We weld steel frames in robot cells, and the hose package that hangs outside our present arms catches on fixtures and wears out. We need a six-axis arc welding arm that carries the torch hose inside its forearm and wrist; the control cabinet is bought separately.

1. Volume: 500 arms a year.
2. Payload: 6 kg at the tool flange, with its centre of gravity up to 100 mm in front of the flange and 50 mm beside its axis.
3. Reach: 1.55 m from the base's vertical axis to the wrist centre.
4. Tool side: flange to ISO 9409-1-80-6-M8. A hose package 40 mm across must pass through the middle of the forearm's turning joint and of the flange.
5. Motion: a full turn about the base. The wrist tilts the torch at least 100° each way and turns it at least 360° each way. The three main axes need mechanical end stops.
6. Speed: at least 160°/s on the three main axes and 280°/s on the wrist axes.
7. Repeatability: ±0.05 mm at the wrist centre.
8. Floor: our pedestals have three M16 bolts evenly spaced on a 500 mm circle, one of them at the front. The base must stay within 750 x 550 mm. The hoist limits the arm to 300 kg.
9. Supply: the cabinet gives 230 V motor outputs and 24 V for brakes. Power and signals come on separate leads, and nobody must be able to swap them.
10. Power loss: every axis must hold where it stands. A person at the base must be able to free one axis at a time by hand.
11. Surroundings: grinding dust, fume and spatter. The arm needs IP40, and the wrist's gears must be sealed.
12. Service: any motor must be changeable while the arm stands on its pedestal.

# The design

**What the tool asks of each axis**

I take the arm stretched level, with estimated masses: tool 6 kg, tilt housing 4, upper arm 18, elbow 25, lower arm 28.

- Axis 1 carries no weight. With about 92 kg m² it needs 92 x 12.6 = 1,160 N m to reach 180°/s in 0.25 s. The drive peaks at 1,800.
- Axis 2: 9.81 x (6 x 1.64 + 4 x 1.47 + 18 x 1.11 + 25 x 0.76 + 28 x 0.31) = 622 N m, against 740 rated.
- Axis 3: 9.81 x (6 x 0.92 + 4 x 0.76 + 18 x 0.40 + 25 x 0.05) = 167 N m, against 240.
- Axis 4, with the tool bent sideways: 9.81 x (6 x 0.24 + 4 x 0.07 + 18 x 0.08) = 31 N m, against 60.
- Axis 5: 9.81 x (6 x 0.24 + 4 x 0.07) = 17 N m, against 25.
- Axis 6: 9.81 x 6 x 0.05 = 3 N m, against 14.

**Decisions, starting from the hose**

1. **A one-sided forearm.** The hose runs on the centre line of axis 4, then beside an open beam, then through the hollow flange. The passage is 45 mm. A fork would need a second wrist bearing and would shut the hose between two legs. Wrist motors behind the elbow would need two more hollow shafts nested round the hose. So motors 5 and 6 lie in the beam; with their gearboxes they weigh 3.9 kg and cost about 40 N m at the shoulder.

2. **Lengths.** The shoulder stands 150 mm forward of axis 1, the lower arm is 714, and the wrist centre is 678 along and 110 above axis 3. Stretched, that gives 150 + 714 + √(678² + 110²) = 1,551 mm. A 700 mm lower arm would spare axis 2 about 9 N m, but stop 13 mm short.

3. **No balancer.** A spring or gas strut would cut the 622 N m, but it adds a wearing part and stands in the arm's swing. The axis 2 drive holds the load within its rating.

4. **One gear unit, used twice.** Axes 1 and 2 each have a 1.9 kW motor and three spur stages in oil: 75/15 x 80/17 x 91/17 = 126 to 1. The motor gives 6.4 x 126 = 806 N m before losses. A cycloidal reducer with 1 arcmin of play would move the wrist centre 0.45 mm. My meshes have 0.01 mm each, which adds up to 0.19 mm there. That is cold: gears 10 °C warmer than the case take up 135 x 0.0000115 x 10 x 2 x tan 20° = 0.011 mm at the last mesh, so the setting must be worked out for warm gears before release. To get this, the pinion shafts' bearings sit in eccentric bushes with 0.1 mm of throw, pressed in at the measured angle. The price is that the bushes can't be reset once the case is closed. The last mesh carries 1,800 / 0.1125 = 16 kN at peak, on a 32 mm face. That presses the teeth with about 1,700 MPa, above the 1,500 or so that they bear endlessly, so their life has to be calculated from the duty cycle.

5. **A hollow main shaft.** It has a 50 mm bore for the harness and turns in two 32016 taper roller bearings spread over 101 mm. A tilting moment of 1.9 kN m loads each with about 19 kN, and the overhung gear wheel adds up to 20 kN to the nearer one. Eleven M10 screws at 45 kN hold its end by friction: 11 x 45 x 0.12 x 0.038 = 2.3 kN m, above the 1.8 peak.

6. **A stop that allows a full turn.** A fixed pin and lug lose their own width from the circle. My pin hangs on a pivot and tips 20° each way before it rests against the base, so axis 1 stops at ±181°. Axis 2 meets one rubber-capped post at both ends, and axis 3 a rubber ring.

7. **A cast aluminium lower arm.** It is a closed box with 8 mm walls. At its 110 x 83 mm waist even the full 1.8 kN m gives about 22 MPa, against some 60 in fatigue for sand-cast A356-T6; the stress at the threaded holes is still to be worked out. The same box in iron would weigh 2.7 times as much, all of it on axis 2. Hardened rings spread the hub screws' load over the aluminium.

8. **Elbow.** Here a hollow cycloidal reducer wins, because a three-stage case would hang on axis 2. A 2 to 1 spur pair and 63 to 1 give 126 again; the reducer is rated at 270 N m. For axis 4, a 32 to 1 geared motor and a 2.5 to 1 pair turn a shaft with a 76 mm bore in one crossed roller bearing, 100 x 140 x 16.

9. **Wrist.** Axis 5 has a belt and a hollow strain wave reducer, 75 to 1. Axis 6, about 50 to 1 with its gearbox and belt, passes through that reducer by a cross shaft, a mitre pair and a spur pair. Tilting axis 5 therefore also turns drive 6, and the controller must take that off.

10. **Cables.** One harness rises through axis 1, crosses axis 2, climbs inside the lower arm and crosses axis 3. Clips and grommets grip it on both sides of each axis that it crosses, so it twists over a free length. The wrist's four leads pass axis 4 between a plastic hose liner and a fixed sleeve, then roll in a folded loop. The base's power and signal sockets differ in size. Each motor has a spring brake, and six sunk buttons at the base free one each. A battery under the base's lid feeds them in a power cut.

**Making 500 a year**

- Base, turning frame, the covers of gear units 1 and 2 and the bearing quills: sand-cast iron, for stiffness round the gears. Arms, elbow, wrist and light covers: sand-cast A356, aged to T6. Cores form the closed hollows, which a die can't. The shapes carry 1.5° of draft and 3 mm of stock on machined faces.
- Gears and pinion shafts: 16MnCr5, hobbed, case hardened and ground. The axis 4 shaft and the flange's spindle carry their own teeth and are 42CrMo4, induction hardened. The output wheel is forged with its dish.
- Main shafts: 42CrMo4, turned, with hardened seal tracks.
- Plates: laser-cut steel. Dampers: moulded NBR. Hose liner and lead sleeve: turned acetal.
- Bought: motors, reducers, angle gearboxes, belts, bearings, seals, connectors, batteries.
- Covers that carry a bearing or a reducer locate on two dowels, one in a hole and one in a slot, so the dowels' spacing needn't match exactly.

**Assembly and service**

1. Fit the base with its stop pin, lid, electronics, batteries, sockets and buttons.
2. Build both gear trains into the frame: main shaft and quill, second shaft, third shaft, cover, motor. The third shaft goes in with both bearing cones on, because the 20 mm bearing's cone passes the output wheel's teeth.
3. Bolt the frame to the base, then the lower arm to the frame.
4. Hang on the elbow with drive 3, then the upper arm, then drive 4 from the rear.
5. Screw on the wrist, fit drives 5 and 6 and lay on their belts.
6. Thread the harness from the top down, fill the oil and close the covers.

For service, support the arm before pulling a motor, because its brake goes with it. Motors 1 and 2 come off from outside, 3 and 4 from under the elbow's cover, 5 and 6 from under the beam's.

**Check against the brief**

1. Volume: the processes suit 500 a year; not costed.
2. Payload: met on static torque for the tool alone; the tightest is axis 2, at 84% of its rating. The masses are estimates. The hose package and a wire feeder on the elbow aren't counted: 740 - 622 = 118 N m is left for both, so I need their weights from you.
3. Reach: met, with 1,551 mm to the wrist centre. The flange itself reaches 1,686.
4. Flange and hose: met, with 2.5 mm round a 40 mm hose. Hose life is to be tested.
5. Motion: wrist met, ±120° and ±400°. The full turn is met until axis 2 passes +135°; beyond that the controller holds axis 1 within ±90°, so that the arm clears the base. It also holds axis 4 within ±90° while axis 3 is beyond -200° or +55°. Stops are fitted, but axis 2's is missed: its thin rubber can't absorb a run at full speed. It needs a deeper buffer, sized together with its post for at least ½ x 64 kg m² x 3.14² = 316 J plus what the motor and the arm's weight add on the way in; it will cost some swing. Axis 3's is missed too: ½ x 10.3 x 3.14² = 51 J in 4 mm of rubber means 13 kN even if squeezed flat, so the ring must be thicker. A run into all three stops at full speed is to be tested. Axis 1's steel pin has no rubber and meets more, ½ x 92 x 3.14² = 454 J. Its 20 mm tip yields at about 20 kN and would bend 454 / 20 = 23 mm, so it needs a buffer on the lug and a pin sized with it; the test must show that it doesn't let the arm past.
6. Speed: to be tested. The gearing is laid out for 180°/s on the main axes and 320, 360 and 500°/s on the wrist. Motors 1 to 3 then turn at 3,780 rpm, motor 4 at 4,270, motor 5 at 4,500, and motor 6 at up to 5,100 while axis 5 tilts too. Their rated power and torque belong to 2,800 to 3,000 rpm, so the motors must be ordered for these speeds.
7. Repeatability: to be tested. ISO 9283 measures it with every visit to a point made from the same side, so the gears' play doesn't count. An error of 1 arcmin at motor 1's resolver then moves the wrist centre only 1,551 x 0.00029 / 126 = 0.004 mm. Axis 1 carries no weight that would hold its teeth on one flank, so the test must show that it settles alike each time. A point approached from both sides is missed, since axis 1 alone has 0.19 mm of lost motion and there are no encoders behind the gears to correct it; programs must come to such a point from one side.
8. Floor: met. The base with its lid is 662 x 476 mm, the bolt circle fits, and the mass is 257 kg.
9. Supply: met. The motors take 230 V and the brakes 24 V; power enters by a size 16 B socket, signals by a 16 A, and neither plug fits the other.
10. Power loss: every motor has a spring brake; its holding torque is to be tested. After a stop the buttons take 24 V from the cabinet. A full power cut would leave them dead, and someone pinned by the arm can't wait, so a relay then joins them to a battery of nine 1.5 Ah lithium cells under the base's lid. Freeing six axes for five minutes each at 1 A takes 0.5 Ah. The cells should hold about 2.5 V each under that load, 22.5 V in all, so the brakes must be ordered to release at 21.6 V; this is to be tested with cold and with old cells. The battery is changed every five years. Once freed, axis 2 or 3 drops under its own weight, so the arm must be held up before the button is pressed.
11. IP40 and wrist seals: to be tested.
12. Motor change: met. Motor 2's axis lies 33.5 mm below its case's lowest plug, and motor 3's 12 mm below its own, so some oil runs out with them.

**Not yet safe to run into its stops**

The model that follows doesn't have the buffers and the stronger pin named under point 5. That holds up its release, because people can be hurt.

design.py (build123d, millimetres) builds the pieces and their assembly, and ends with product, the parts list, where each made piece names the folder of its shop programs. Its other words: bodies: what moves as one, the first standing still; joins: how the copies of a body hold; joints: a tree, each at 0 in the pose drawn; stops: copies that meet at the end of a range; couples: gears, screws, belts and cables; followers: pushed along until they touch; cables: drawn only; order: each copy with the way it comes from, and how far; show: about six seconds of the product at work; stands: false if it is held, hung or bolted down; mounted: what a wall, door or bench holds; pushed: stays until it is moved on; in_place: wound, tied or threaded where it sits; yearly: how many are made in a year; spec: the ratings, loads, sizes and flows of such a product; drives: what moves each axis; tools: tool points with their payload; unit: two parts of one bought reducer or screw. Part 1 of 5:

FILE: design.py
"""Six-axis arc welding arm with a hollow wrist: 6 kg payload, 1.55 m reach, drawn at its zero pose."""
import math
from collections import namedtuple
from functools import cache

from build123d import *


# ---------------------------------------------------------------- axes
SHOULDER_X, SHOULDER_Z = 150, 486.5  # axis 2 from axis 1 and from the floor
LOWER_ARM_LENGTH = 714
ELBOW_RISE = 110  # axis 4 above axis 3
UPPER_ARM_LENGTH = 678  # axis 3 to the wrist centre
WRIST_LENGTH = 135  # wrist centre to the flange
ELBOW_Z = SHOULDER_Z + LOWER_ARM_LENGTH
HOSE_Z = ELBOW_Z + ELBOW_RISE
WRIST_X = SHOULDER_X + UPPER_ARM_LENGTH
HOSE_BORE = 45
RANGES = {1: (-180, 180), 2: (-90, 150), 3: (-238, 79), 4: (-175, 175), 5: (-120, 120), 6: (-400, 400)}
STOPS = {axis: (RANGES[axis][0] - 1, RANGES[axis][1] + 1) for axis in (1, 2, 3)}  # hard stops back up the controller's limits
# While axis 3 is beyond -200 or 55, the controller holds axis 4 within 90 of zero, so that the beam clears the lower arm.
# While axis 2 is beyond 135, it holds axis 1 within 90 of zero, so that the lower arm clears the base's rear.

# ---------------------------------------------------------------- shop sizes
STOCK = 3  # on cast faces that are machined
DRAFT = math.tan(math.radians(1.5))
LEAD = 0.6  # lead-in chamfer of seats and spigots
TIGHT = 0.02  # interference of a press fit
HUB_TIGHT = 0.035  # of a wheel on its shaft: it shares the reversing torque with the key
SLIP = 0.04  # play of a spigot
MOTOR_SHIFT = 0.2  # play of the pilots of drives 1 to 4: each is pushed into mesh, then screwed fast
REAMER_ROOM = 0.6  # of drilled hole under a reamer
DOWEL_TRAVEL = 1  # each way, of a dowel in its slot
SEAL_LEAD = 20  # degrees, of the cone that leads a shaft into a lip seal, DIN 3760
CLAMP_HOLE, CLAMP_SINK, CLAMP_STEP = 6.6, 14, 9  # the large castings are screwed to the machine's plate through these
PITCH = {3: 0.5, 4: 0.7, 5: 0.8, 6: 1, 8: 1.25, 10: 1.5, 12: 1.5}  # M12 is fine, for the oil plugs
CLEAR = {3: 3.4, 4: 4.5, 5: 5.5, 6: 6.6, 8: 9, 10: 11}
CAP_HEAD = {3: (5.5, 2.5), 4: (7, 3), 5: (8.5, 4), 6: (10, 5), 8: (13, 6), 10: (16, 8)}  # ISO 4762: head, key
ADD, CUT, KEEP = Mode.ADD, Mode.SUBTRACT, Mode.INTERSECT
O = (0, 0)


# ---------------------------------------------------------------- places and outlines
def polar(radius, angle, about=O):
    return about[0] + radius * math.cos(math.radians(angle)), about[1] + radius * math.sin(math.radians(angle))


def circle_of(count, diameter, first=0, about=O):
    return [polar(diameter / 2, first + 360 * k / count, about) for k in range(count)]


def grid(us, vs):
    return [(u, v) for u in us for v in vs]


def bearing_of(a, b):
    return math.degrees(math.atan2(b[1] - a[1], b[0] - a[0]))


def between(a, from_a, b, from_b, side):
    """The place at two given distances from a and b, to the left (1) or right (-1) of the line a to b."""
    span = math.dist(a, b)
    return polar(from_a, bearing_of(a, b) + side * math.degrees(math.acos((from_a**2 + span**2 - from_b**2) / (2 * from_a * span))), a)


def level(axis, w):
    """The sketch plane across an axis: (y, z) across x, (x, z) across y, (x, y) across z, or a plane's own."""
    return axis.offset(w) if isinstance(axis, Plane) else {"x": Plane.YZ.offset(w), "y": Plane.XZ.offset(-w), "z": Plane.XY.offset(w)}[axis]


def point(axis, spot, w):
    return level(axis, w).from_local_coords((*spot, 0))


def way_of(axis, inner, outer):
    return (point(axis, O, outer) - point(axis, O, inner)).normalized()


def rounded(*corners):
    """An outline from a polygon's corners (u, v, radius), counterclockwise."""
    circles = []
    for before, (u, v, r), after in zip(corners[-1:] + corners[:-1], corners, corners[1:] + corners[:1]):
        heading = bearing_of(before, (u, v))
        turn = (bearing_of((u, v), after) - heading + 180) % 360 - 180
        r = math.copysign(r, turn)
        circles.append((*polar(r / math.cos(math.radians(turn / 2)), heading + turn / 2 + 90, (u, v)), r))
    return circles


def oblong(u0, u1, v0, v1, r):
    return rounded((u0, v0, r), (u1, v0, r), (u1, v1, r), (u0, v1, r))


def square(centre, side, r):
    return oblong(centre[0] - side / 2, centre[0] + side / 2, centre[1] - side / 2, centre[1] + side / 2, r)


def outline_wire(circles, grow=0):
    """The line that a belt takes round circles (u, v, radius), counterclockwise; a negative radius is a hollow corner."""
    if len(circles) == 1:
        return Wire.make_circle(circles[0][2] + grow, Plane(origin=(*circles[0][:2], 0)))
    normals = [bearing_of(a, b) - math.degrees(math.acos((a[2] - b[2]) / math.dist(a[:2], b[:2]))) for a, b in zip(circles, circles[1:] + circles[:1])]
    arcs = []
    for (u, v, r), start, end in zip(circles, normals[-1:] + normals[:-1], normals):
        sweep = (end - start) % 360 if r > 0 else -((start - end) % 360)
        radius = math.copysign(max(math.copysign(1, r) * (r + grow), 1), r)
        centre = polar((r + grow - radius) / math.cos(math.radians(sweep / 2)), start + sweep / 2, (u, v))
        arcs.append([polar(radius, start + sweep * share, centre) for share in (0, 0.5, 1)])
    return Wire([edge for arc, after in zip(arcs, arcs[1:] + arcs[:1]) for edge in (Edge.make_three_point_arc(*arc), Edge.make_line(arc[2], after[0]))])


def along(circles, inset, count, first=0.0):
    """Screw places at even steps round an outline."""
    wire = outline_wire(circles, -inset)
    return [tuple(round(c, 1) for c in tuple(wire.position_at((first + k) / count % 1))[:2]) for k in range(count)]


def edge_round(top, radius, way, grow=0):
    """Levels for pad() that round its rim off toward the face at top."""
    return [(top - way * radius * (1 - math.sin(a)), grow - radius * (1 - math.cos(a))) for a in (math.radians(d) for d in (0, 22.5, 45, 67.5, 90))]


# ---------------------------------------------------------------- features, for use inside BuildPart
def pad(axis, circles, *levels, mode=ADD):
    """An outline raised along an axis through levels: w, or (w, how far the outline has grown there)."""
    sections = [level(axis, w) * Face(outline_wire(circles, grow)) for w, grow in (at if isinstance(at, tuple) else (at, 0) for at in levels)]
    loft(sections, ruled=True, mode=mode)


def boss(axis, spots, d, root, top, mode=ADD, draft=DRAFT):
    """Round bosses, d across at the top, drafted toward the root."""
    way, high = way_of(axis, root, top), abs(top - root)
    planes = [Plane(point(axis, spot, root), z_dir=way) for spot in spots]
    add([Solid.make_cone(d / 2 + draft * high, d / 2, high, plane) if draft else Solid.make_cylinder(d / 2, high, plane) for plane in planes], mode=mode)


def rod(axis, spots, d, start, end, mode=ADD):
    boss(axis, spots, d, start, end, mode, draft=0)


def block(xs, ys, zs, mode=ADD):
    with Locations((xs[0], ys[0], zs[0])):
        Box(xs[1] - xs[0], ys[1] - ys[0], zs[1] - zs[0], align=Align.MIN, mode=mode)


def section(profile):
    """The half section of a round piece, from (diameter, z) points."""
    return Face(Wire.make_polygon([(d / 2, 0, z) for d, z in profile]))


def steps(*lands, inside=False, lead=LEAD):
    """(diameter, z) points along z from lands (diameter, from, to), with every outside corner chamfered."""
    sign, points = -1 if inside else 1, []
    for k, (d, start, end) in enumerate(lands):
        drop = [k == edge or sign * (d - lands[k + step][0]) > 2.5 * lead for edge, step in ((0, -1), (len(lands) - 1, 1))]
        points += [(d - 2 * sign * lead, start), (d, start + lead)] if drop[0] else [(d, start)]
        points += [(d, end - lead), (d - 2 * sign * lead, end)] if drop[1] else [(d, end)]
    return points


def seal_cone(d, less, end, way):
    """(diameter, z) points along z of the cone on a seal's track; it is less thinner at the shaft's end, which looks toward way."""
    return [(d - less, end), (d, round(end - way * less / 2 / math.tan(math.radians(SEAL_LEAD)), 1))][::-way]


Turned = namedtuple("Turned", "outside inside", defaults=[()])


def turn(shape, mode=ADD):
    inside = list(shape.inside) or [(0, shape.outside[0][1]), (0, shape.outside[-1][1])]
    revolve(section(list(shape.outside) + inside[::-1]), Axis.Z, mode=mode)


def ring(outer, inner, start, end, mode=ADD):
    revolve(section([(outer, start), (outer, end), (inner, end), (inner, start)]), Axis.Z, mode=mode)


# A machined feature: its kind, the way from which the tool comes, its mouths, size and depth.
Cut = namedtuple("Cut", "kind way mouths d depth cored region", defaults=[0, None])


def feature(kind):
    def sized(axis, spots, d, top, floor, cored=0):
        return Cut(kind, way_of(axis, floor, top), [point(axis, spot, top) for spot in spots], d, abs(top - floor), cored)

    return sized


seat, recess, undercut, spot_face, drilled, reamed, tapped = map(feature, ("seat", "recess", "undercut", "spot face", "drilled", "reamed", "tapped"))


def faced(axis, circles, grow, top, floor):
    return Cut("face", way_of(axis, floor, top), [point(axis, O, top)], 0, abs(top - floor), 0, (level(axis, top), circles, grow))


def slotted(axis, ends, width, top, floor):
    return faced(axis, [(*end, width / 2) for end in ends], 0, top, floor)._replace(kind="slot", d=width, mouths=[point(axis, end, top) for end in ends])


def dowel_seats(axis, hole, slot, d, top, floor):
    """A reamed hole locates a piece on one dowel; a slot that points at this hole clocks it on the other."""
    ends = [polar(side * DOWEL_TRAVEL, bearing_of(hole, slot), slot) for side in (-1, 1)]
    return [reamed(axis, [hole], d, top, floor), slotted(axis, ends, d, top, floor)._replace(kind="dowel slot")]


def tap_drill(d):
    return round(d - PITCH[d] + 0.01, 1)


def machine(cuts):
    """Takes the machined features off the part."""
    for cut in cuts:
        if cut.region:
            plane, circles, grow = cut.region
            extrude(plane * Face(outline_wire(circles, grow)), cut.depth, dir=-cut.way, mode=CUT)
            continue
        d, deep = cut.d, -cut.depth
        profile = [(0, 0), (d + 2 * LEAD, 0), (d, -LEAD), (d, deep)] if cut.kind == "seat" else [(0, 0), (d, 0), (d, deep)]
        if cut.kind in ("tapped", "reamed"):
            d = tap_drill(d) if cut.kind == "tapped" else d - 0.2
            profile += [(d, deep), (d, deep := deep - (2 * PITCH[cut.d] if cut.kind == "tapped" else REAMER_ROOM))]
        profile.append((0, deep - 0.3 * d * (cut.kind in ("drilled", "reamed", "tapped"))))
        tool = Solid.revolve(section(profile), 360, Axis.Z)
        add([tool.moved(Plane(mouth, z_dir=cut.way).location) for mouth in cut.mouths], mode=CUT)


def machined(blank, cuts):
    with BuildPart() as part:
        add(blank)
        machine(cuts)
    return part.part


# ---------------------------------------------------------------- involute gears, 20 degrees
Gear = namedtuple("Gear", "module teeth start end shift", defaults=[0])
BACKLASH = 0.005  # off each gear's tooth, so 0.01 a mesh; the flanks, ground after hardening, are cut to size by the hob here


def tip(gear):
    return gear.module * (gear.teeth + 2 + 2 * gear.shift)


def centres(a, b):
    return a.module * (a.teeth + b.teeth) / 2


def flank(module, teeth, shift, backlash=BACKLASH):
    """(radius, half the tooth's angle) from the root to the tip."""
    pitch, pressure = module * teeth / 2, math.radians(20)
    base, root, top = pitch * math.cos(pressure), pitch - module * (1.25 - shift), pitch + module * (1 + shift)
    half = (module * (math.pi / 2 + 2 * shift * math.tan(pressure)) - backlash) / (2 * pitch) + math.tan(pressure) - pressure
    low = max(base, root)
    radii = [low + (top - low) * (k / 4) ** 1.5 for k in range(5)]
    points = [(r, math.degrees(half - math.tan(a := math.acos(min(base / r, 1))) + a)) for r in radii]
    return [(root, points[0][1])] * (root < base - 0.01) + points


def hob(gear):
    """Cuts the gaps into a blank of the tip diameter; a tooth stands on +x."""
    points, step = flank(gear.module, gear.teeth, gear.shift), 360 / gear.teeth
    left, right = [polar(r, a) for r, a in points], [polar(r, step - a) for r, a in points]
    beyond = [polar(tip(gear) / 2 + 1, a) for a in (points[-1][1], step - points[-1][1])]
    edges = [Edge.make_spline(side[-5:]) for side in (left, right)] + [Edge.make_line(*side[:2]) for side in (left, right) if len(side) > 5]
    edges += [Edge.make_line(*pair) for pair in ((left[0], right[0]), (left[-1], beyond[0]), beyond, (beyond[1], right[-1]))]
    gap = Solid.extrude(Pos(0, 0, gear.start) * Face(Wire(edges)), (0, 0, gear.end - gear.start))
    with PolarLocations(0, gear.teeth):
        add(gap, mode=CUT)


def meshed(gear, at, mate, mate_at, mate_turn):
    """How far a gear is turned so that its teeth stand in its mate's gaps."""
    line = bearing_of(mate_at, at)
    return (line + 180 + 180 / gear.teeth + (line - mate_turn) * mate.teeth / gear.teeth) % (360 / gear.teeth)


Key = namedtuple("Key", "width height length shaft depth")  # DIN 6885 A; depth of its slot in the shaft


def keyway_top(key):
    return key.shaft / 2 - key.depth + key.height + 0.3


def keyway(key, start, end):
    block((0, keyway_top(key)), (-key.width / 2, key.width / 2), (start, end), CUT)


def key_slot(key, middle):
    return slotted("x", [(0, middle + side * (key.length - key.width) / 2) for side in (-1, 1)], key.width, key.shaft / 2 + 0.5, key.shaft / 2 - key.depth)


def key_on(key, middle, short=0.0):
    pad("x", [(0, middle + side * (key.length - key.width) / 2, key.width / 2 - short) for side in (-1, 1)], key.shaft / 2 - key.depth, key.shaft / 2 - key.depth + key.height)


# ---------------------------------------------------------------- standard parts
Size = namedtuple("Size", "bore outer width")
END_WASHER = Size(5.5, 20, 2)  # holds a pinion on its keyed shaft
SET_SCREW, DECK_PLUG = (4, 6), (8, 8)
WASHER = Size(6.4, 12, 1.6)  # ISO 7089 M6


def journal(bearing):
    return bearing.bore + TIGHT / 2  # k5


def housing(bearing):
    return bearing.outer - TIGHT / 2  # M7


@cache
def make_screw(d, length):
    head, key = CAP_HEAD[d]
    with BuildPart() as screw:
        turn(Turned([(d - PITCH[d], -length), (d, PITCH[d] / 2 - length), (d, 0), (head, 0), (head, 0.9 * d), (head - 0.2 * d, d)]))
        with BuildSketch(Plane.XY.offset(d)):
            RegularPolygon(key / 2, 6, major_radius=False)
        extrude(amount=-0.55 * d, mode=CUT)
    return screw.part


@cache
def make_dowel(d, length):
    with BuildPart() as dowel:
        turn(Turned(steps((d, 0, length), lead=0.4)))
    return dowel.part


@cache
def make_washer(size):
    """Also shims, sealing rings and spacer sleeves."""
    with BuildPart() as washer:
        ring(size.outer, size.bore, 0, size.width)
    return washer.part


def make_spring_pin(d, length):
    with BuildPart() as pin:
        turn(Turned(steps((d, 0, length), lead=0.4), [(0.6 * d, 0), (0.6 * d, length)]))
        block((-0.06 * d, 0.06 * d), (-d, 0), (0, length), CUT)
    return pin.part


def make_set_screw(d, length):
    with BuildPart() as screw:
        turn(Turned([(0.85 * d, -length), (d, 0.075 * d - length), (d, 0)]))
        with BuildSketch():
            RegularPolygon(d / 4, 6, major_radius=False)
        extrude(amount=-0.4 * length, mode=CUT)
    return screw.part


def make_key(key, middle):
    with BuildPart() as part:
        key_on(key, middle, 0.01)
    return part.part


@cache
def make_inner_ring(size):
    with BuildPart() as part:
        turn(Turned([(d := size.bore + 0.32 * (size.outer - size.bore), 0), (d, size.width)], steps((size.bore, 0, size.width), inside=True, lead=0.3)))
    return part.part


@cache
def make_outer_ring(size):
    """With the rolling elements and their shields, which lie back from the faces."""
    near, far, w = size.bore + 0.32 * (size.outer - size.bore) + 0.1, size.outer - 0.28 * (size.outer - size.bore), size.width
    with BuildPart() as part:
        turn(Turned(steps((size.outer, 0, w), lead=0.3), [(far, 0), (far, 0.7), (near, 0.7), (near, w - 0.7), (far, w - 0.7), (far, w)]))
    return part.part


Taper = namedtuple("Taper", "bore outer width cone cup")  # ISO 355: d, D, T, B, C


def raceway(size, z):
    """The cup's inside diameter, z from the cone's back."""
    return size.outer - 0.4 * (size.outer - size.bore) + 2 * (size.width - z) * math.tan(math.radians(14))


def make_cone(size):
    """Inner ring with its rollers; the big end lies on z = 0."""
    span, heel, toe = size.outer - size.bore, 0.14 * size.width, 0.9 * size.cone
    rib, nose = size.bore + 0.47 * span, size.bore + 0.27 * span
    with BuildPart() as cone:
        turn(Turned([(rib, 0), (rib, heel), (raceway(size, heel + 1) - 0.1, heel + 1), (raceway(size, toe) - 0.1, toe), (nose, toe), (nose, size.cone)], steps((size.bore, 0, size.cone), inside=True)))
    return cone.part


def make_cup(size):
    ends = (size.width - size.cup, size.width)
    with BuildPart() as cup:
        turn(Turned(steps((size.outer, *ends)), [(raceway(size, z), z) for z in ends]))
    return cup.part


def make_needle_bearing(size):
    """A drawn cup with its needles, which run on the hardened shaft."""
    with BuildPart() as part:
        turn(Turned(steps((size.outer, 0, size.width), lead=0.5), steps((size.bore + 1, 0, 1.5), (size.bore, 1.5, size.width - 1.5), (size.bore + 1, size.width - 1.5, size.width), inside=True, lead=0.2)))
    return part.part


@cache
def make_seal(size):
    """DIN 3760 A; the lip looks toward +z."""
    d, outer, w = size
    span = outer - d
    with BuildPart() as seal:
        revolve(section([(outer, 0), (outer, w - 0.5), (outer - 1, w), (outer - 0.3 * span, w), (outer - 0.3 * span, 0.3 * w), (d + 0.35 * span, 0.3 * w),
                         (d + 0.35 * span, 0.85 * w), (d, 0.85 * w), (d, 0.7 * w), (d + 0.15 * span, 0)]), Axis.Z)
    return seal.part


OIL_PLUG, PLUG_LENGTH, PLUG_RING = 12, 12, Size(12.2, 15.5, 1.5)  # DIN 908 on a copper ring, DIN 7603


@cache
def make_oil_plug():
    with BuildPart() as plug:
        turn(Turned([(OIL_PLUG - 1.5, -PLUG_LENGTH), (OIL_PLUG, 0.75 - PLUG_LENGTH), (OIL_PLUG, 0), (17, 0), (17, 2.5), (16, 3)]))
        with BuildSketch(Plane.XY.offset(3)):
            RegularPolygon(3, 6, major_radius=False)
        extrude(amount=-7, mode=CUT)
    return plug.part


CLIP_BAND, CLIP_LEGS, CLIP_WIDTH, CLIP_SLEEVE = 2.8, 2, 15, Size(6.4, 12, 25)
SMALL_CLIP, BIG_CLIP = 16, 21  # their rubber linings grip bundles of 15.5 and 20.9


def clip_eye(d):
    """A P-clip's bundle from its screw: how far aside, and how far over its foot."""
    return d / 2 + 6 + CLIP_BAND, d / 2 + CLIP_BAND


@cache
def make_clip(d):
    """Its screw stands on the origin, and the bundle runs along y."""
    aside, high = clip_eye(d)
    with BuildPart() as clip:
        rod("y", [(aside, high + 0.1)], d + 2 * CLIP_BAND, -CLIP_WIDTH / 2, CLIP_WIDTH / 2)
        block((-7.5, aside), (-CLIP_WIDTH / 2, CLIP_WIDTH / 2), (0, CLIP_LEGS))
        rod("y", [(aside, high + 0.1)], d, -CLIP_WIDTH, CLIP_WIDTH, CUT)
        rod("z", [O], CLIP_SLEEVE.bore, 0, CLIP_LEGS, CUT)
    return clip.part


Grommet = namedtuple("Grommet", "hole bore wall")  # split, so that it goes round the finished leads


def make_grommet(size):
    """Its flange stands on z = 0."""
    hole, bore, wall = size
    with BuildPart() as grommet:
        turn(Turned([(hole + 2, -wall - 2), (hole + 4, -wall), (hole, -wall), (hole, 0), (hole + 6, 0), (hole + 4, 3)], [(bore, -wall - 2), (bore, 3)]))
    return grommet.part


LUG_THICK, LUG_END = 0.8, 17


@cache
def make_earth_lug():
    with BuildPart() as lug:
        pad("z", [(0, 0, 4.75), (8, 0, 2)], 0, LUG_THICK)
        rod("x", [(0, 2.4)], 4.6, 7.3, LUG_END)
        rod("z", [O], 5.3, 0, LUG_THICK, CUT)
    return lug.part


# ---------------------------------------------------------------- servo motors: flange on z = 0, body above, shaft below
Motor = namedtuple("Motor", "side body length cap pilot circle screw shaft reach")
BIG_MOTOR = Motor(side=102, body=136, length=184, cap=84, pilot=80, circle=115, screw=8, shaft=24, reach=40)  # axes 1 and 2
ELBOW_MOTOR = Motor(side=80, body=96, length=140, cap=70, pilot=70, circle=90, screw=6, shaft=14, reach=29.5)
SMALL_MOTOR = Motor(side=60, body=62, length=100, cap=60, pilot=0, circle=0, screw=0, shaft=8, reach=8)  # on gearboxes
MOTOR_FLANGE = 12
PINION_SHANK, PINION_GRIP, PINION_PIN, PINION_PIN_Z = 14, 25, 4, -29
MOTOR_KEY = Key(5, 5, 12, 14, 3)


BIG_SOCKET, SMALL_SOCKET, SOCKET_HIGH, SOCKET_BOX = 23, 15, 9, 20  # keyed round sockets M23 x 1 and M15 x 1
BIG_PLUG_LENGTH, PLUG_OUTLET = 60, (20, 0, 16)  # the M23 plug is straight, the M15 plugs are angled and swivel


def motor_holes(motor, about=O):
    return circle_of(4, motor.circle, 45, about)


def motor_sockets(motor):
    """Thread and plane of the power socket and of the resolver's."""
    if motor is BIG_MOTOR:
        return [(d, Plane((SOCKET_BOX, motor.side / 2, motor.body + z), (0, 1, 0), (1, 0, 0))) for d, z in ((BIG_SOCKET, 16.5), (SMALL_SOCKET, 40))]
    return [(SMALL_SOCKET, Plane((0, motor.cap / 2 + 4, motor.body + z), (0, 0, 1), (0, 1, 0))) for z in (9, 29)]


@cache
def make_motor_stator(motor):
    with BuildPart() as case:
        if motor.screw:
            pad("z", square(O, motor.side, 9), 0, motor.body - 3, (motor.body, -3))
            for u, v in motor_holes(motor):
                reach = 0.9 * motor.screw + 30  # fluted corners, for the screws
                pad("z", square((u + math.copysign(30, u), v + math.copysign(30, v)), 2 * reach, 0.9 * motor.screw), MOTOR_FLANGE, motor.body, mode=CUT)
            rod("z", motor_holes(motor), CLEAR[motor.screw], 0, MOTOR_FLANGE, CUT)
            ring(motor.pilot - SLIP, motor.shaft, -3, 0)
        if motor is BIG_MOTOR:
            pad("z", oblong(-SOCKET_BOX, SOCKET_BOX, 0, motor.side / 2 + 13, 1), motor.body + 4, motor.length)
        else:
            block((-SOCKET_BOX / 2, SOCKET_BOX / 2), (0, motor.cap / 2 + 4), (motor.body, motor.length))
        for d, plane in motor_sockets(motor):
            rod(plane, [O], d, 0, SOCKET_HIGH)
            rod(plane, [O], d - 4, 2, SOCKET_HIGH, CUT)
            rod(plane, [(d / 2 - 2, 0)], 2, 2, SOCKET_HIGH - 1)  # key
            rod(plane, circle_of(6, d / 2 - 1), 1, 2, SOCKET_HIGH - 2)
        rod("z", [O], motor.cap, 0, motor.length)
        rod("z", [O], motor.shaft + 0.1, -3, motor.length - 3, CUT)
        rod("z", [O], motor.side / 2 + 1, 14, motor.body - 10, CUT)
        rod("z", [O], motor.cap - 8, motor.body, motor.length - 3, CUT)
    return case.part


@cache
def make_motor_rotor(motor):
    with BuildPart() as rotor:
        rod("z", [O], motor.shaft, -motor.reach, motor.length - 5)
        rod("z", [O], motor.side / 2, 15, motor.body - 11)
        if motor is BIG_MOTOR:  # bored and cross drilled for the pinion
            rod("z", [O], PINION_SHANK, -motor.reach, PINION_GRIP - motor.reach, CUT)
            rod("x", [(0, PINION_PIN_Z)], PINION_PIN, -motor.shaft, motor.shaft, CUT)
        elif motor is ELBOW_MOTOR:
            key_on(MOTOR_KEY, 7 - motor.reach, 0.01)
            rod("z", [O], 17, MOTOR_3_GEAR.end, -3.5)
            rod("z", [O], 5, -motor.reach, 10 - motor.reach, CUT)
    return rotor.part


@cache
def make_motor_brake(motor):
    with BuildPart() as brake:
        ring(motor.cap - 12, motor.shaft + 0.5, motor.body, motor.length - 21)
    return brake.part


@cache
def make_motor_resolver(motor):
    with BuildPart() as resolver:
        ring(motor.shaft + 24, motor.shaft + 0.5, motor.length - 18, motor.length - 3)
    return resolver.part


def make_straight_plug():
    """With its coupling nut; z = 0 is the foot of the socket."""
    with BuildPart() as plug:
        turn(Turned(steps((BIG_SOCKET + 4, 1, 19), (BIG_SOCKET, 19, 48), (BIG_SOCKET - 3, 48, BIG_PLUG_LENGTH))))
        rod("z", [O], BIG_SOCKET, 0, SOCKET_HIGH, CUT)
    return plug.part


def make_angled_plug():
    with BuildPart() as plug:
        turn(Turned(steps((SMALL_SOCKET + 4, 1, 10.5), (SMALL_SOCKET, 10.5, PLUG_OUTLET[2] + 7))))
        rod("x", [PLUG_OUTLET[1:]], 10, 0, PLUG_OUTLET[0])
        rod("z", [O], SMALL_SOCKET, 0, SOCKET_HIGH, CUT)
    return plug.part


# ================================================================ gear unit of axes 1 and 2
# Its own z runs from the parting of case and cover toward the motor. Three spur stages in oil: 126 to 1. The upper main bearing of axis 1 is packed with grease.
# Covers, quills and motors of axes 1 to 4 are bedded in liquid flange sealant, which has no thickness here
MOTOR_PINION, FIRST_WHEEL = Gear(1.25, 17, 41, 59), Gear(1.25, 91, 43, 57)
SECOND_PINION, SECOND_WHEEL = Gear(2, 17, 2, 25), Gear(2, 80, 3, 23)
THIRD_PINION, OUTPUT_WHEEL = Gear(3, 15, 23, 59, 0.3), Gear(3, 75, 26, 58, -0.3)
COVER_THICK, CASE_DEPTH, CASE_WALL, MOTOR_LEVEL = 23, 61, 20, 117
PAN_Z, SHOULDER_Y = 195, -99  # the two partings
SECOND_BEARING, THIRD_BEARING = Taper(17, 40, 13.25, 12, 11), Taper(25, 52, 16.25, 15, 13)  # 30203, 30205: face to face, the cups in frame and cover
# In the frame the third shaft runs in a 32004: its cone passes the output wheel's teeth, so the shaft goes in with both cones pressed on
THIRD_FRAME_BEARING, CAGE_ROOM = Taper(20, 42, 15, 15, 12), 3
PRELOAD_SHIM = 0.5  # behind each cup in the cover; picked for 0.02 of preload
# Each of these cups sits in an eccentric bush. The seats are measured, the gears rolled tight on a tester, and the bushes pressed in
# turned so that each mesh keeps 0.01 of play: the third shaft's against the output wheel, the second shaft's against the third. No setting is left for the closed case.
BUSH_WALL, BUSH_THROW = 4, 0.1
MAIN_BEARING, MAIN_SPAN = Taper(80, 125, 29, 29, 22), 101  # 32016, back to back
MAIN_SEAL = Size(100, 125, 12)
SHAFT_END, SHAFT_BORE, SHAFT_CIRCLE, SHAFT_GRIP, SHAFT_PILOT = -37, 50, 76, 20, 94
NUT_Z, NUT_LENGTH, NUT_PITCH = CASE_DEPTH + MAIN_SPAN, 22, 2  # the nut preloads the main bearings
NUT_END = NUT_Z + NUT_LENGTH
NUT_LOCK_Z = NUT_END - 5
QUILL_D, QUILL_FLANGE, QUILL_CIRCLE, QUILL_SEAT = 145, 185, 165, 73
CUP_SEAT, QUILL_SPIGOT = MAIN_BEARING.outer - 2 * TIGHT, QUILL_D - 2 * SLIP
QUILL_END = NUT_Z + 1 + MAIN_SEAL.width
FIRST_KEY, SECOND_KEY, OUTPUT_KEY = Key(6, 6, 14, 22, 3.5), Key(10, 8, 20, 32, 5), Key(22, 14, 32, 85, 9)
FIRST_KEY_Z, SECOND_KEY_Z, OUTPUT_KEY_Z = 52, 11.5, 43.5
SHAFT_DOWEL, *SHAFT_SCREWS = circle_of(12, SHAFT_CIRCLE)
QUILL_SCREWS = circle_of(8, QUILL_CIRCLE, 22.5)

Train = namedtuple("Train", "third second motor")


def train(third_angle, motor, side):
    third = polar(centres(THIRD_PINION, OUTPUT_WHEEL), third_angle)
    return Train(third, between(third, centres(SECOND_PINION, SECOND_WHEEL), motor, centres(MOTOR_PINION, FIRST_WHEEL), side), motor)


TRAIN_1, TRAIN_2 = train(132, (-180, -12), -1), train(95, (78, 243.5), -1)


def pinion_seats(gears, third=THIRD_BEARING):
    """Bearing, centre of the bushes' seats, and the way that their throw points as drawn: square to the mesh, in the middle of the setting."""
    throws = ((third, gears.third, bearing_of(O, gears.third) + 90), (SECOND_BEARING, gears.second, bearing_of(gears.third, gears.second) + 90))
    return [(size, polar(-BUSH_THROW, angle, shaft), angle) for size, shaft, angle in throws]


def bush_size(bearing):
    return Size(housing(bearing), bearing.outer + 2 * BUSH_WALL, bearing.width - 0.25)


def preload_shim(bearing):
    return Size(bearing.outer - 7, bearing.outer - 0.2, PRELOAD_SHIM)


UNIT_1 = Plane((0, 0, PAN_Z), (1, 0, 0), (0, 0, 1))
UNIT_2 = Plane((SHOULDER_X, SHOULDER_Y, SHOULDER_Z), (1, 0, 0), (0, 1, 0))

SHAFT_CONE = seal_cone(MAIN_SEAL.bore - SLIP, MAIN_SEAL.bore - SHAFT_PILOT, SHAFT_END + 8, -1)
MAIN_SHAFT = Turned(steps((SHAFT_PILOT - SLIP, SHAFT_END, 0))[:2] + SHAFT_CONE
                    + steps((MAIN_SEAL.bore - SLIP, 0, OUTPUT_WHEEL.start), (OUTPUT_KEY.shaft + 2 * HUB_TIGHT, OUTPUT_WHEEL.start, CASE_DEPTH - 0.5),
                            (MAIN_BEARING.bore + TIGHT, CASE_DEPTH - 0.5, NUT_Z - 6), (MAIN_BEARING.bore, NUT_Z - 6, NUT_END))[2:],
                    steps((SHAFT_BORE, SHAFT_END, NUT_END), inside=True, lead=2))
MAIN_SHAFT_CUTS = [key_slot(OUTPUT_KEY, OUTPUT_KEY_Z), tapped("z", SHAFT_SCREWS, 10, SHAFT_END, SHAFT_END + 24), reamed("z", [SHAFT_DOWEL], 8, SHAFT_END, SHAFT_END + 12)]
MAIN_NUT = Turned(steps((MAIN_SEAL.bore, NUT_Z, NUT_END), lead=1), steps((MAIN_BEARING.bore, NUT_Z, NUT_END), inside=True))
MAIN_NUT_CUTS = [drilled("z", circle_of(4, 90, 45), 5, NUT_END, NUT_END - 6),  # for a pin spanner
                 *[tapped("x", [(0, NUT_LOCK_Z)], SET_SCREW[0], side * MAIN_SEAL.bore / 2, side * (MAIN_BEARING.bore / 2 - 2)) for side in (-1, 1)]]
QUILL = Turned(steps((QUILL_FLANGE, CASE_DEPTH, QUILL_SEAT), (QUILL_SPIGOT, QUILL_SEAT, QUILL_SEAT + 20), (QUILL_D - 4, QUILL_SEAT + 20, QUILL_END)),
               steps((CUP_SEAT, CASE_DEPTH, CASE_DEPTH + MAIN_BEARING.width), (115, CASE_DEPTH + MAIN_BEARING.width, NUT_Z - MAIN_BEARING.width),
                     (CUP_SEAT, NUT_Z - MAIN_BEARING.width, QUILL_END), inside=True))
QUILL_CUTS = [drilled("z", QUILL_SCREWS, CLEAR[8], CASE_DEPTH, QUILL_SEAT + 1)]
WHEEL_WEB = 46  # the output wheel is dished to here, over the quill's screws
WHEEL_DISH, DISH_DRAFT, DISH_FILLET = (114, 196), 7, 4  # as forged
OUTPUT_BLANK = Turned([(tip(OUTPUT_WHEEL), OUTPUT_WHEEL.start), (tip(OUTPUT_WHEEL), OUTPUT_WHEEL.end), (104, OUTPUT_WHEEL.end), (104, CASE_DEPTH)],
                      steps((OUTPUT_KEY.shaft, OUTPUT_WHEEL.start, CASE_DEPTH), inside=True))
OUTPUT_WHEEL_CUTS = [drilled("z", QUILL_SCREWS, 20, WHEEL_WEB, OUTPUT_WHEEL.start - 1)]  # a key reaches the quill's screws through these
SECOND_BLANK = Turned([(37, 0), (37, SECOND_WHEEL.start), (tip(SECOND_WHEEL), SECOND_WHEEL.start), (tip(SECOND_WHEEL), SECOND_WHEEL.end)],
                      steps((SECOND_KEY.shaft, 0, SECOND_WHEEL.end), inside=True))
SECOND_WHEEL_CUTS = [drilled("z", circle_of(6, 100, 30), 25, SECOND_WHEEL.end, SECOND_WHEEL.start - 1)]
FIRST_BLANK = Turned([(tip(FIRST_WHEEL), FIRST_WHEEL.start), (tip(FIRST_WHEEL), FIRST_WHEEL.end), (31, FIRST_WHEEL.end), (31, CASE_DEPTH)],
                     steps((FIRST_KEY.shaft, FIRST_WHEEL.start, CASE_DEPTH), inside=True))
FIRST_WHEEL_CUTS = [drilled("z", circle_of(6, 70, 30), 20, FIRST_WHEEL.end, FIRST_WHEEL.start - 1)]
THIRD_SHAFT = Turned(steps((journal(THIRD_BEARING), -THIRD_BEARING.cone, 0.5), (SECOND_KEY.shaft + HUB_TIGHT, 0.5, THIRD_PINION.start), (tip(THIRD_PINION), THIRD_PINION.start, THIRD_PINION.end),
                           (31, THIRD_PINION.end, CASE_DEPTH), (journal(THIRD_FRAME_BEARING), CASE_DEPTH, CASE_DEPTH + THIRD_FRAME_BEARING.cone)))
THIRD_SHAFT_CUTS = [key_slot(SECOND_KEY, SECOND_KEY_Z)]
SECOND_SHAFT = Turned(steps((journal(SECOND_BEARING), -SECOND_BEARING.cone, 0), (22, 0, SECOND_PINION.start), (tip(SECOND_PINION), SECOND_PINION.start, SECOND_PINION.end),
                            (27, SECOND_PINION.end, FIRST_WHEEL.start), (FIRST_KEY.shaft + HUB_TIGHT, FIRST_WHEEL.start, CASE_DEPTH + 0.01),
                            (journal(SECOND_BEARING), CASE_DEPTH + 0.01, CASE_DEPTH + SECOND_BEARING.cone)))
SECOND_SHAFT_CUTS = [key_slot(FIRST_KEY, FIRST_KEY_Z)]
PINION_SHAFT = Turned(steps((tip(MOTOR_PINION), MOTOR_PINION.start, MOTOR_PINION.end), (17, MOTOR_PINION.end, MOTOR_LEVEL - BIG_MOTOR.reach),
                            (PINION_SHANK - TIGHT, MOTOR_LEVEL - BIG_MOTOR.reach, MOTOR_LEVEL - BIG_MOTOR.reach + PINION_GRIP - 1), lead=0.4))
PINION_SHAFT_CUTS = [drilled("x", [(0, MOTOR_LEVEL + PINION_PIN_Z)], PINION_PIN, PINION_SHANK / 2 + 0.1, -PINION_SHANK / 2 - 1)]


def wheel_dish():
    (near, far), rise = (d / 2 for d in WHEEL_DISH), 20
    lean = rise * math.tan(math.radians(DISH_DRAFT))
    outline = rounded((near, WHEEL_WEB, DISH_FILLET), (far, WHEEL_WEB, DISH_FILLET), (far + lean, WHEEL_WEB + rise, 1), (near - lean, WHEEL_WEB + rise, 1))
    return Solid.revolve(Plane.XZ * Face(outline_wire(outline)), 360, Axis.Z)


def turned_piece(shape, cuts=(), gear=None, key=None, hollow=None):
    """Turned, then hobbed, broached for its key, milled and drilled."""
    with BuildPart() as part:
        turn(shape)
        if hollow:
            add(hollow, mode=CUT)
        if gear:
            hob(gear)
        if key:
            keyway(key, shape.inside[0][1], shape.inside[-1][1])
        machine(cuts)
    return part.part


def make_main_shaft():
    return turned_piece(MAIN_SHAFT, MAIN_SHAFT_CUTS)


def make_main_nut():
    return turned_piece(MAIN_NUT, MAIN_NUT_CUTS)


def make_bearing_quill():
    return turned_piece(QUILL, QUILL_CUTS)


def make_output_wheel():
    return turned_piece(OUTPUT_BLANK, OUTPUT_WHEEL_CUTS, OUTPUT_WHEEL, OUTPUT_KEY, wheel_dish())


def make_second_wheel():
    return turned_piece(SECOND_BLANK, SECOND_WHEEL_CUTS, SECOND_WHEEL, SECOND_KEY)


def make_first_wheel():
    return turned_piece(FIRST_BLANK, FIRST_WHEEL_CUTS, FIRST_WHEEL, FIRST_KEY)


def make_third_pinion():
    return turned_piece(THIRD_SHAFT, THIRD_SHAFT_CUTS, THIRD_PINION)


def make_second_pinion():
    return turned_piece(SECOND_SHAFT, SECOND_SHAFT_CUTS, SECOND_PINION)


def make_motor_pinion():
    return turned_piece(PINION_SHAFT, PINION_SHAFT_CUTS, MOTOR_PINION)


def bush_blank(bearing):
    size = bush_size(bearing)
    return Turned(steps((size.outer + TIGHT, 0, size.width), lead=0.4), steps((size.bore - 4 * BUSH_THROW, 0, size.width), inside=True, lead=0.8))


def bush_cuts(bearing):
    """A dimple in the thick side, by which the bush is clocked."""
    return [drilled("z", [(-(bearing.outer + BUSH_WALL) / 2, 0)], 1.5, 0, 1)]


def eccentric_bush(bearing):
    with BuildPart() as bush:
        turn(bush_blank(bearing))
        rod("z", [(BUSH_THROW, 0)], bush_size(bearing).bore, 0, bearing.width, CUT)
        machine(bush_cuts(bearing))
    return bush.part


def make_third_bush():
    return eccentric_bush(THIRD_BEARING)


def make_third_frame_bush():
    return eccentric_bush(THIRD_FRAME_BEARING)


def make_second_bush():
    return eccentric_bush(SECOND_BEARING)


# ================================================================ base
BASE_WALL, FOOT_Z, PAD_Z, DECK_Z, NECK_Z = 9, 6, 36, 92, 166  # the rim stands clear of the floor, on three pads
BASE_HALF, BASE_REAR, BASE_CENTRE = 238, -374, 16
BASE_PLAN = [(BASE_CENTRE, 0, BASE_HALF), (-150, BASE_HALF - 8, 8), (-150, 8 - BASE_HALF, 8)]
FLOOR_BOLTS = circle_of(3, 500)  # M16
NECK_D, NECK_FOOT_D, NECK_KNEE = 220, 270, 131
WING_X, WING_TOP, WING_KNEE, WING_TOE = -163, 118, -271, 27
BOX_PLAN, BOX_TOP, LID_TOP = oblong(-377, -176, -132, 132, 8), 126, 140
LID_PLAN = oblong(-384, -171, -138, 138, 5)
LID_SCREWS = grid((-366, -187), (-121, 0, 121))
SLOPE_ANGLE = bearing_of((BASE_REAR, WING_TOE), (WING_KNEE, WING_TOP))
SLOPE = Plane(((BASE_REAR + WING_KNEE) / 2, 0, (WING_TOE + WING_TOP) / 2), (polar(1, SLOPE_ANGLE)[0], 0, polar(1, SLOPE_ANGLE)[1]), (-polar(1, SLOPE_ANGLE)[1], 0, polar(1, SLOPE_ANGLE)[0]))
SOCKET_Y, SOCKET_PLATE, SOCKET_PLATE_THICK = 175, (124, 68), 3
SOCKET_PLATE_SCREWS = grid((-54, 54), (-27.5, 27.5))
NOSE_X, MARK_PIN_AT = 227, (-110, -122)
NOSE_PLAN = rounded((NOSE_X - 12, -31, 4), (263, -27, 12), (280, 0, 8), (263, 27, 12), (NOSE_X - 12, 31, 4))
# The stop pin of axis 1 hangs on a pivot in a well of its own. The pan's lug tips it over until its tail meets the well's side, so the axis keeps its whole turn.
STOP_X, STOP_PIVOT_Z, STOP_SWING, STOP_BODY, STOP_TIP, STOP_TAIL, STOP_TOP = 202, 80, 20, 30, 20, -70, 88
STOP_PIVOT, STOP_PIVOT_END, STOP_WELL = (10, 50), 223, (STOP_X - STOP_BODY / 2 - 1, STOP_X + STOP_BODY / 2 + 1)
# The brake buttons lie sunk in a well on the wing, out of a boot's or a hose's reach
BUTTON_WELL, BUTTON_WELL_D, BUTTON_WELL_BORE, BUTTON_PLATE_Z = (-215, 173), 68, 54, 104
BUTTON_PLATE_SCREWS, BUTTONS = circle_of(3, 61, 30), circle_of(6, 36)
BOTTOM_THICK = 1.5
BOTTOM_SCREWS = grid((BASE_REAR + 14, -185, -40), (-225, 225)) + [(BASE_REAR + 14, 0)] + [polar(225, angle, (BASE_CENTRE, 0)) for angle in (-62, -24, 24, 62)]
BASE_CLIP, EARTH_AT, POST_Z = (-135, clip_eye(BIG_CLIP)[0]), (-150, -70), 72  # posts under the deck for the harness and the earth screw
BASE_CLAMPS = grid((-145, 100), (-155, 155))
SHAFT_SEAT_Z = PAN_Z + SHAFT_END


def wing_profile(inset):
    return rounded((BASE_REAR + inset, -40, 2), (WING_X - inset, -40, 2), (WING_X - inset, WING_TOP - inset, 6), (WING_KNEE + 0.4 * inset, WING_TOP - inset, 10), (BASE_REAR + inset, WING_TOE - 0.45 * inset, 6))


def stop_well(wall, low, high):
    """Its section across x: the tipped pin lies against the lower sides, and 1 clear of the upper ones."""
    waist, lean = STOP_BODY / 2 / math.cos(math.radians(STOP_SWING)) + wall, math.tan(math.radians(STOP_SWING))
    side = [(waist + (STOP_PIVOT_Z - low) * lean, low, 1), (waist + 0.5, STOP_PIVOT_Z - 0.5 / lean, 3), (waist + 1 + (high - STOP_PIVOT_Z) * lean, high, 1)]
    return rounded(*side, *[(-y, z, r) for y, z, r in side[::-1]])

def base_shape(inset, bottom):
    """The base's outside, or with an inset the room under it."""
    with BuildPart() as wings:
        pad("y", wing_profile(inset), -BASE_HALF - 1, BASE_HALF + 1)
        pad("x", rounded(*[(side * (y - inset), z, 6) for side, y, z in ((1, BASE_HALF + 1, -50), (1, BASE_HALF - 2, WING_TOE + 5), (1, 209, WING_TOP + 8), (-1, 209, WING_TOP + 8), (-1, BASE_HALF - 2, WING_TOE + 5), (-1, BASE_HALF + 1, -50))]),
            BASE_REAR - 1, WING_X + 1, mode=KEEP)
        pad("z", oblong(BASE_REAR + inset + 0.1, WING_X - inset - 0.1, -300, 300, 5), (bottom, 0), (WING_TOP + 1, -2.5), mode=KEEP)
    with BuildPart() as shape:
        pad("z", [(u - 30 * (u < 0 and not inset), v, r) for u, v, r in BASE_PLAN], (bottom, -inset), (PAD_Z, -inset - 2), (DECK_Z - 10 - inset / 2, -inset - 10), (DECK_Z - inset, -inset - 18))
        for side in (-1, 1):  # pockets for the floor bolts
            pad("z", oblong(WING_X, -90, *sorted((side * 184, side * 300)), 10), (PAD_Z if not inset else bottom - 1, inset), (DECK_Z + 1, inset + 3.5), mode=CUT)
        pad("z", oblong(NOSE_X, 300, -34, 34, 14), (PAD_Z if not inset else bottom - 1, inset), (DECK_Z + 1, inset + 3.5), mode=CUT)
        add(wings.part)
        top = SHAFT_SEAT_Z - SHAFT_GRIP - STOCK if inset else NECK_Z
        pad("z", [(0, 0, NECK_D / 2 - 1.4 * inset)], (DECK_Z - inset - 2, (NECK_FOOT_D - NECK_D) / 2 + 1), (NECK_KNEE - inset, 0), (top, -1))
        pad("z", BOX_PLAN, (bottom, 1 - 1.5 * inset), (BOX_TOP + STOCK + inset, -2 - 1.5 * inset))
    return shape.part


@cache
def base_outside():
    with BuildPart() as base:
        add(base_shape(0, FOOT_Z))
        pad("z", NOSE_PLAN, (-STOCK, -0.3), FOOT_Z, (PAD_Z + 1, -1))
        for x, y in FLOOR_BOLTS[1:]:
            pad("z", oblong(x - 32, x + 32, y - 21, y + 21, 6), (-STOCK, -0.3), FOOT_Z)
        boss("z", [MARK_PIN_AT], 29, DECK_Z - 6, DECK_Z + 35)
    return base.part


@cache
def base_room():
    with BuildPart() as room:
        add(base_shape(BASE_WALL, FOOT_Z - 1))
        pad("z", oblong(WING_X - 30, WING_X + 40, -165, 165, 8), FOOT_Z - 1, (DECK_Z - BASE_WALL - 4, -2))
        for angle in (35, 90, 145, 215, 270, 325):  # ribs from the neck to the rim
            pad("z", [(*polar(105, angle), 4), (*polar(250, angle), 4)], 25, (DECK_Z + 30, 1.5), mode=CUT)
        pad("x", stop_well(BASE_WALL + 2, 0, DECK_Z), STOP_WELL[0] - 20, NOSE_X + 20, mode=CUT)
        pad("x", stop_well(0, FOOT_Z - 1, DECK_Z + 1), *STOP_WELL)
        rod("z", BOTTOM_SCREWS, 16, 0, FOOT_Z + 14, CUT)
        rod("z", [BUTTON_WELL], BUTTON_WELL_D + 14, BUTTON_PLATE_Z - 10, WING_TOP, CUT)
        rod("z", [BUTTON_WELL], BUTTON_WELL_BORE, BUTTON_PLATE_Z - 11, WING_TOP + 1)
        boss("z", [BASE_CLIP, EARTH_AT], 18, DECK_Z, POST_Z, CUT)
        rod("z", LID_SCREWS, 18, BOX_TOP - 22, BOX_TOP + STOCK + BASE_WALL, CUT)
        rod("z", [O], SHAFT_BORE + 2, DECK_Z, NECK_Z + 1)
        for side in (-1, 1):
            pad(SLOPE, oblong(-58, 58, side * SOCKET_Y - 19, side * SOCKET_Y + 19, 6), -BASE_WALL - 4, 0.5)
    return room.part


BASE_CUTS = [drilled("z", BASE_CLAMPS, tap_drill(DECK_PLUG[0]), DECK_Z, DECK_Z - BASE_WALL - 20), tapped("z", BASE_CLAMPS, DECK_PLUG[0], DECK_Z, DECK_Z - BASE_WALL - 3),
             *[faced("z", square(bolt, 96, 12), 0, -STOCK, 0) for bolt in FLOOR_BOLTS], tapped("z", BOTTOM_SCREWS, 4, FOOT_Z, FOOT_Z + 8),
             recess("z", SHAFT_SCREWS, 18, SHAFT_SEAT_Z - SHAFT_GRIP - STOCK, SHAFT_SEAT_Z - SHAFT_GRIP),
             faced("z", BOX_PLAN, 3, BOX_TOP + STOCK, BOX_TOP),
             seat("z", [O], SHAFT_PILOT, NECK_Z, SHAFT_SEAT_Z, SHAFT_BORE),
             recess("z", FLOOR_BOLTS, 36, PAD_Z + 1, PAD_Z - 2),
             recess("z", [BUTTON_WELL], BUTTON_WELL_D, WING_TOP, BUTTON_PLATE_Z, BUTTON_WELL_BORE), recess("z", [MARK_PIN_AT], 34, DECK_Z + 35, DECK_Z + 33),
             drilled("z", FLOOR_BOLTS, 18.5, PAD_Z - 2, -1), drilled("z", SHAFT_SCREWS, CLEAR[10], SHAFT_SEAT_Z, SHAFT_SEAT_Z - SHAFT_GRIP - 1),
             reamed("z", [SHAFT_DOWEL], 8, SHAFT_SEAT_Z, SHAFT_SEAT_Z - 12), tapped("z", LID_SCREWS, 6, BOX_TOP, BOX_TOP - 14),
             tapped("z", [(BUTTON_WELL[0] + u, BUTTON_WELL[1] + v) for u, v in BUTTON_PLATE_SCREWS], 3, BUTTON_PLATE_Z, BUTTON_PLATE_Z - 7.5),
             reamed("x", [(0, STOP_PIVOT_Z)], STOP_PIVOT[0], NOSE_X, STOP_PIVOT_END - STOP_PIVOT[1]), tapped("z", [MARK_PIN_AT], 8, DECK_Z + 33, DECK_Z + 17),
             tapped("z", [BASE_CLIP], 6, POST_Z, POST_Z + 12), tapped("z", [EARTH_AT], 5, POST_Z, POST_Z + 11),
             tapped(SLOPE, [(u, v + side * SOCKET_Y) for u, v in SOCKET_PLATE_SCREWS for side in (-1, 1)], 5, 0, -BASE_WALL - 2)]


def make_base():
    with BuildPart() as base:
        add(base_outside())
        add(base_room(), mode=CUT)
        machine(BASE_CUTS)
    return base.part


def make_bottom_plate():
    """Shuts the room under the base; the stop pin's well drains past it."""
    with BuildPart() as plate:
        with BuildSketch():
            add(Face(outline_wire([BASE_PLAN[0], (BASE_REAR + 8, BASE_HALF - 8, 8), (BASE_REAR + 8, 8 - BASE_HALF, 8)], -3)))
            with Locations(*[(x, y + math.copysign(10, y)) for x, y in FLOOR_BOLTS[1:]]):
                RectangleRounded(68, 66, 6, mode=CUT)
            with Locations((STOP_WELL[0] + 57, 0)):
                RectangleRounded(120, 94, 3, mode=CUT)
            with Locations(*BOTTOM_SCREWS):
                Circle(CLEAR[5] / 2, mode=CUT)
        extrude(amount=BOTTOM_THICK)
    return plate.part


STOP_PIN = Turned(steps((STOP_BODY, STOP_TAIL, 0), lead=1)[:2] + [(STOP_BODY, 18), (STOP_TIP, 24)] + steps((STOP_TIP, 0, STOP_TOP), lead=1)[2:])  # z = 0 is the pivot
STOP_PIN_CUTS = [drilled("x", [O], STOP_PIVOT[0] + 0.2, STOP_BODY / 2, -STOP_BODY / 2 - 1)]
MARK_PIN = Turned(steps((8, -13, -2.5), (6, -2.5, 0), (18, 0, 12), (10, 12, 22), lead=0.7))  # two of them meet at the zero of axis 1
MARK_PIN_CUTS = [drilled("x", [(0, 6)], 4, 9, -10)]


def make_stop_pin():
    return turned_piece(STOP_PIN, STOP_PIN_CUTS)


def make_mark_pin():
    return turned_piece(MARK_PIN, MARK_PIN_CUTS)


# The measurement board and its battery hang under the lid
BOARD_SIZE, BOARD_THICK, BOARD_AT = (100, 130), 1.6, (-296, 35)
BOARD_HOLES = grid((-44, 44), (-59, 59))
BOARD_SCREWS = [(BOARD_AT[0] + u, BOARD_AT[1] + v) for u, v in BOARD_HOLES]
BATTERY_AT, BATTERY_SIZE, BATTERY_TABS = (-296, -50), (70, 36, 20), grid((-42, 42), (0,))
BATTERY_SCREWS = [(BATTERY_AT[0] + u, BATTERY_AT[1] + v) for u, v in BATTERY_TABS]
# The release battery feeds the brake buttons in a power cut: nine cells and a relay, in two rows of five
RELEASE_AT, RELEASE_SIZE, RELEASE_TABS = (-285, -89), (88, 36, 37), grid((-51, 51), (0,))
RELEASE_SCREWS = [(RELEASE_AT[0] + u, RELEASE_AT[1] + v) for u, v in RELEASE_TABS]
STRIP_X, STRIP_POLES, STRIP_PITCH, STRIP_WIDE, STRIP_HIGH, STRIP_GRIP = -222, 12, 10, 20, 16, 9  # commons the brake and thermistor cores
STRIP_SCREWS = grid((STRIP_X,), (-5 * STRIP_PITCH, 5 * STRIP_PITCH))


@cache
def lid_casting():
    with BuildPart() as lid:
        pad("z", LID_PLAN, BOX_TOP - STOCK, (LID_TOP - 1.5, -0.4), (LID_TOP, -1.9))
        pad("z", oblong(-355, -198, -112, 112, 10), BOX_TOP - STOCK, (LID_TOP - 7, -2), mode=CUT)
        boss("z", BOARD_SCREWS + BATTERY_SCREWS + RELEASE_SCREWS + STRIP_SCREWS, 9, LID_TOP - 6, BOX_TOP - STOCK)
    return lid.part


LID_CUTS = [faced("z", LID_PLAN, 14, BOX_TOP - STOCK, BOX_TOP), spot_face("z", LID_SCREWS, 11, LID_TOP, LID_TOP - 6.5),
            drilled("z", LID_SCREWS, CLEAR[6], BOX_TOP, LID_TOP - 6), tapped("z", BOARD_SCREWS + BATTERY_SCREWS + RELEASE_SCREWS + STRIP_SCREWS, 3, BOX_TOP, BOX_TOP + 8.5)]


def make_box_lid():
    return machined(lid_casting(), LID_CUTS)


def make_measurement_board():
    with BuildPart() as board:
        with BuildSketch():
            Rectangle(*BOARD_SIZE)
            with Locations(*BOARD_HOLES):
                Circle(1.6, mode=CUT)
        extrude(amount=BOARD_THICK)
    return board.part


def battery_pack(size, tabs):
    with BuildPart() as pack:
        pad("z", oblong(-size[0] / 2, size[0] / 2, -size[1] / 2, size[1] / 2, 5), 0, size[2])
        pad("z", [(*spot, 6) for spot in tabs], 0, 2)
        rod("z", tabs, CLEAR[3], 0, 2, CUT)
    return pack.part


def make_battery():
    return battery_pack(BATTERY_SIZE, BATTERY_TABS)


def make_release_battery():
    return battery_pack(RELEASE_SIZE, RELEASE_TABS)


def make_terminal_strip():
    poles = [STRIP_PITCH * (k - (STRIP_POLES - 1) / 2) for k in range(STRIP_POLES)]
    with BuildPart() as strip:
        block((-STRIP_WIDE / 2, STRIP_WIDE / 2), (poles[0] - 4, poles[-1] + 4), (0, STRIP_GRIP))
        rod("z", grid((-5.5, 5.5), poles), 6, 0, STRIP_HIGH)
        rod("z", grid((-5.5, 5.5), poles), 4.5, STRIP_HIGH - 4, STRIP_HIGH, CUT)
        for side in (-1, 1):
            rod("x", grid(poles, (STRIP_GRIP / 2,)), 4, side * 3, side * STRIP_WIDE / 2, CUT)
        rod("z", [(0, y) for _, y in STRIP_SCREWS], CLEAR[3], 0, STRIP_HIGH, CUT)
    return strip.part


# Bulkhead housings of sizes 16 B (power) and 16 A (signals): neither plug fits the other socket
Bulkhead = namedtuple("Bulkhead", "window flange holes screw")
POWER_SOCKET, SIGNAL_SOCKET = Bulkhead((82, 35), (114, 43), (103, 32), 4), Bulkhead((74, 24), (96, 30), (86, 17.5), 3)
SOCKET_FLANGE, BUTTON_D, BUTTON_PLATE_THICK = 4, 12, 2


def socket_screws(size):
    return grid(*[(-span / 2, span / 2) for span in size.holes])


def socket_plate_cuts(size):
    return [tapped("z", socket_screws(size), size.screw, SOCKET_PLATE_THICK, -2)]


def bulkhead_plate(size):
    with BuildPart() as plate:
        with BuildSketch():
            RectangleRounded(*SOCKET_PLATE, 5)
            RectangleRounded(*size.window, 2, mode=CUT)
            with Locations(*SOCKET_PLATE_SCREWS):
                Circle(CLEAR[5] / 2, mode=CUT)
        extrude(amount=SOCKET_PLATE_THICK)
        machine(socket_plate_cuts(size))
    return plate.part


def make_power_plate():
    return bulkhead_plate(POWER_SOCKET)


def make_socket_plate():
    return bulkhead_plate(SIGNAL_SOCKET)


def make_socket(size):
    """Bulkhead housing with its insert and the pins for the plug's lever; it stands on z = 0."""
    (u, v), insert = (span / 2 + 2 for span in size.window), [span / 2 - 1 for span in size.window]
    with BuildPart() as socket:
        with BuildSketch():
            RectangleRounded(*size.flange, 4)
        extrude(amount=SOCKET_FLANGE)
        pad("z", oblong(-u, u, -v, v, 4), SOCKET_FLANGE, 26)
        pad("z", oblong(-insert[0], insert[0], -insert[1], insert[1], 2), 14, 26, mode=CUT)
        pad("z", oblong(-insert[0], insert[0], -insert[1], insert[1], 2), -12, 0)
        if size is POWER_SOCKET:
            rod("z", grid((-33, -24), (-10, 0, 10)), 4, 14, 23)
            rod("z", grid(range(-14, 15, 7), (-12, -4, 4, 12)), 2.5, 14, 23)
            rod("z", grid((25, 32), (-12, -4, 4, 12)), 1.6, 14, 23)
        else:
            rod("z", grid(range(-24, 25, 6), (-5, 5)) + grid(range(-18, 19, 6), (0,)), 1.6, 14, 23)
        for side in (-1, 1):
            rod("y", [(-22, 19), (22, 19)], 5, side * (v - 2), side * (v + 4))
        rod("z", socket_screws(size), CLEAR[size.screw], 0, SOCKET_FLANGE, CUT)
    return socket.part


def make_button_plate():
    with BuildPart() as plate:
        with BuildSketch():
            Circle(BUTTON_WELL_D / 2 - 0.4)
            with Locations(*BUTTONS):
                Circle(BUTTON_D / 2 + 0.1, mode=CUT)
            with Locations(*BUTTON_PLATE_SCREWS):
                Circle(CLEAR[3] / 2, mode=CUT)
        extrude(amount=BUTTON_PLATE_THICK)
    return plate.part


def make_brake_button():
    with BuildPart() as button:
        turn(Turned([(BUTTON_D - 2, -20), (BUTTON_D - 2, -14), (BUTTON_D, -14), (BUTTON_D, 0), (15, 0), (14, 2), (9, 2), (9, 3.5)]))
    return button.part


def make_button_nut():
    with BuildPart() as nut:
        with BuildSketch():
            RegularPolygon(7, 6, major_radius=False)
            Circle(BUTTON_D / 2, mode=CUT)
        extrude(amount=-2.5)
    return nut.part
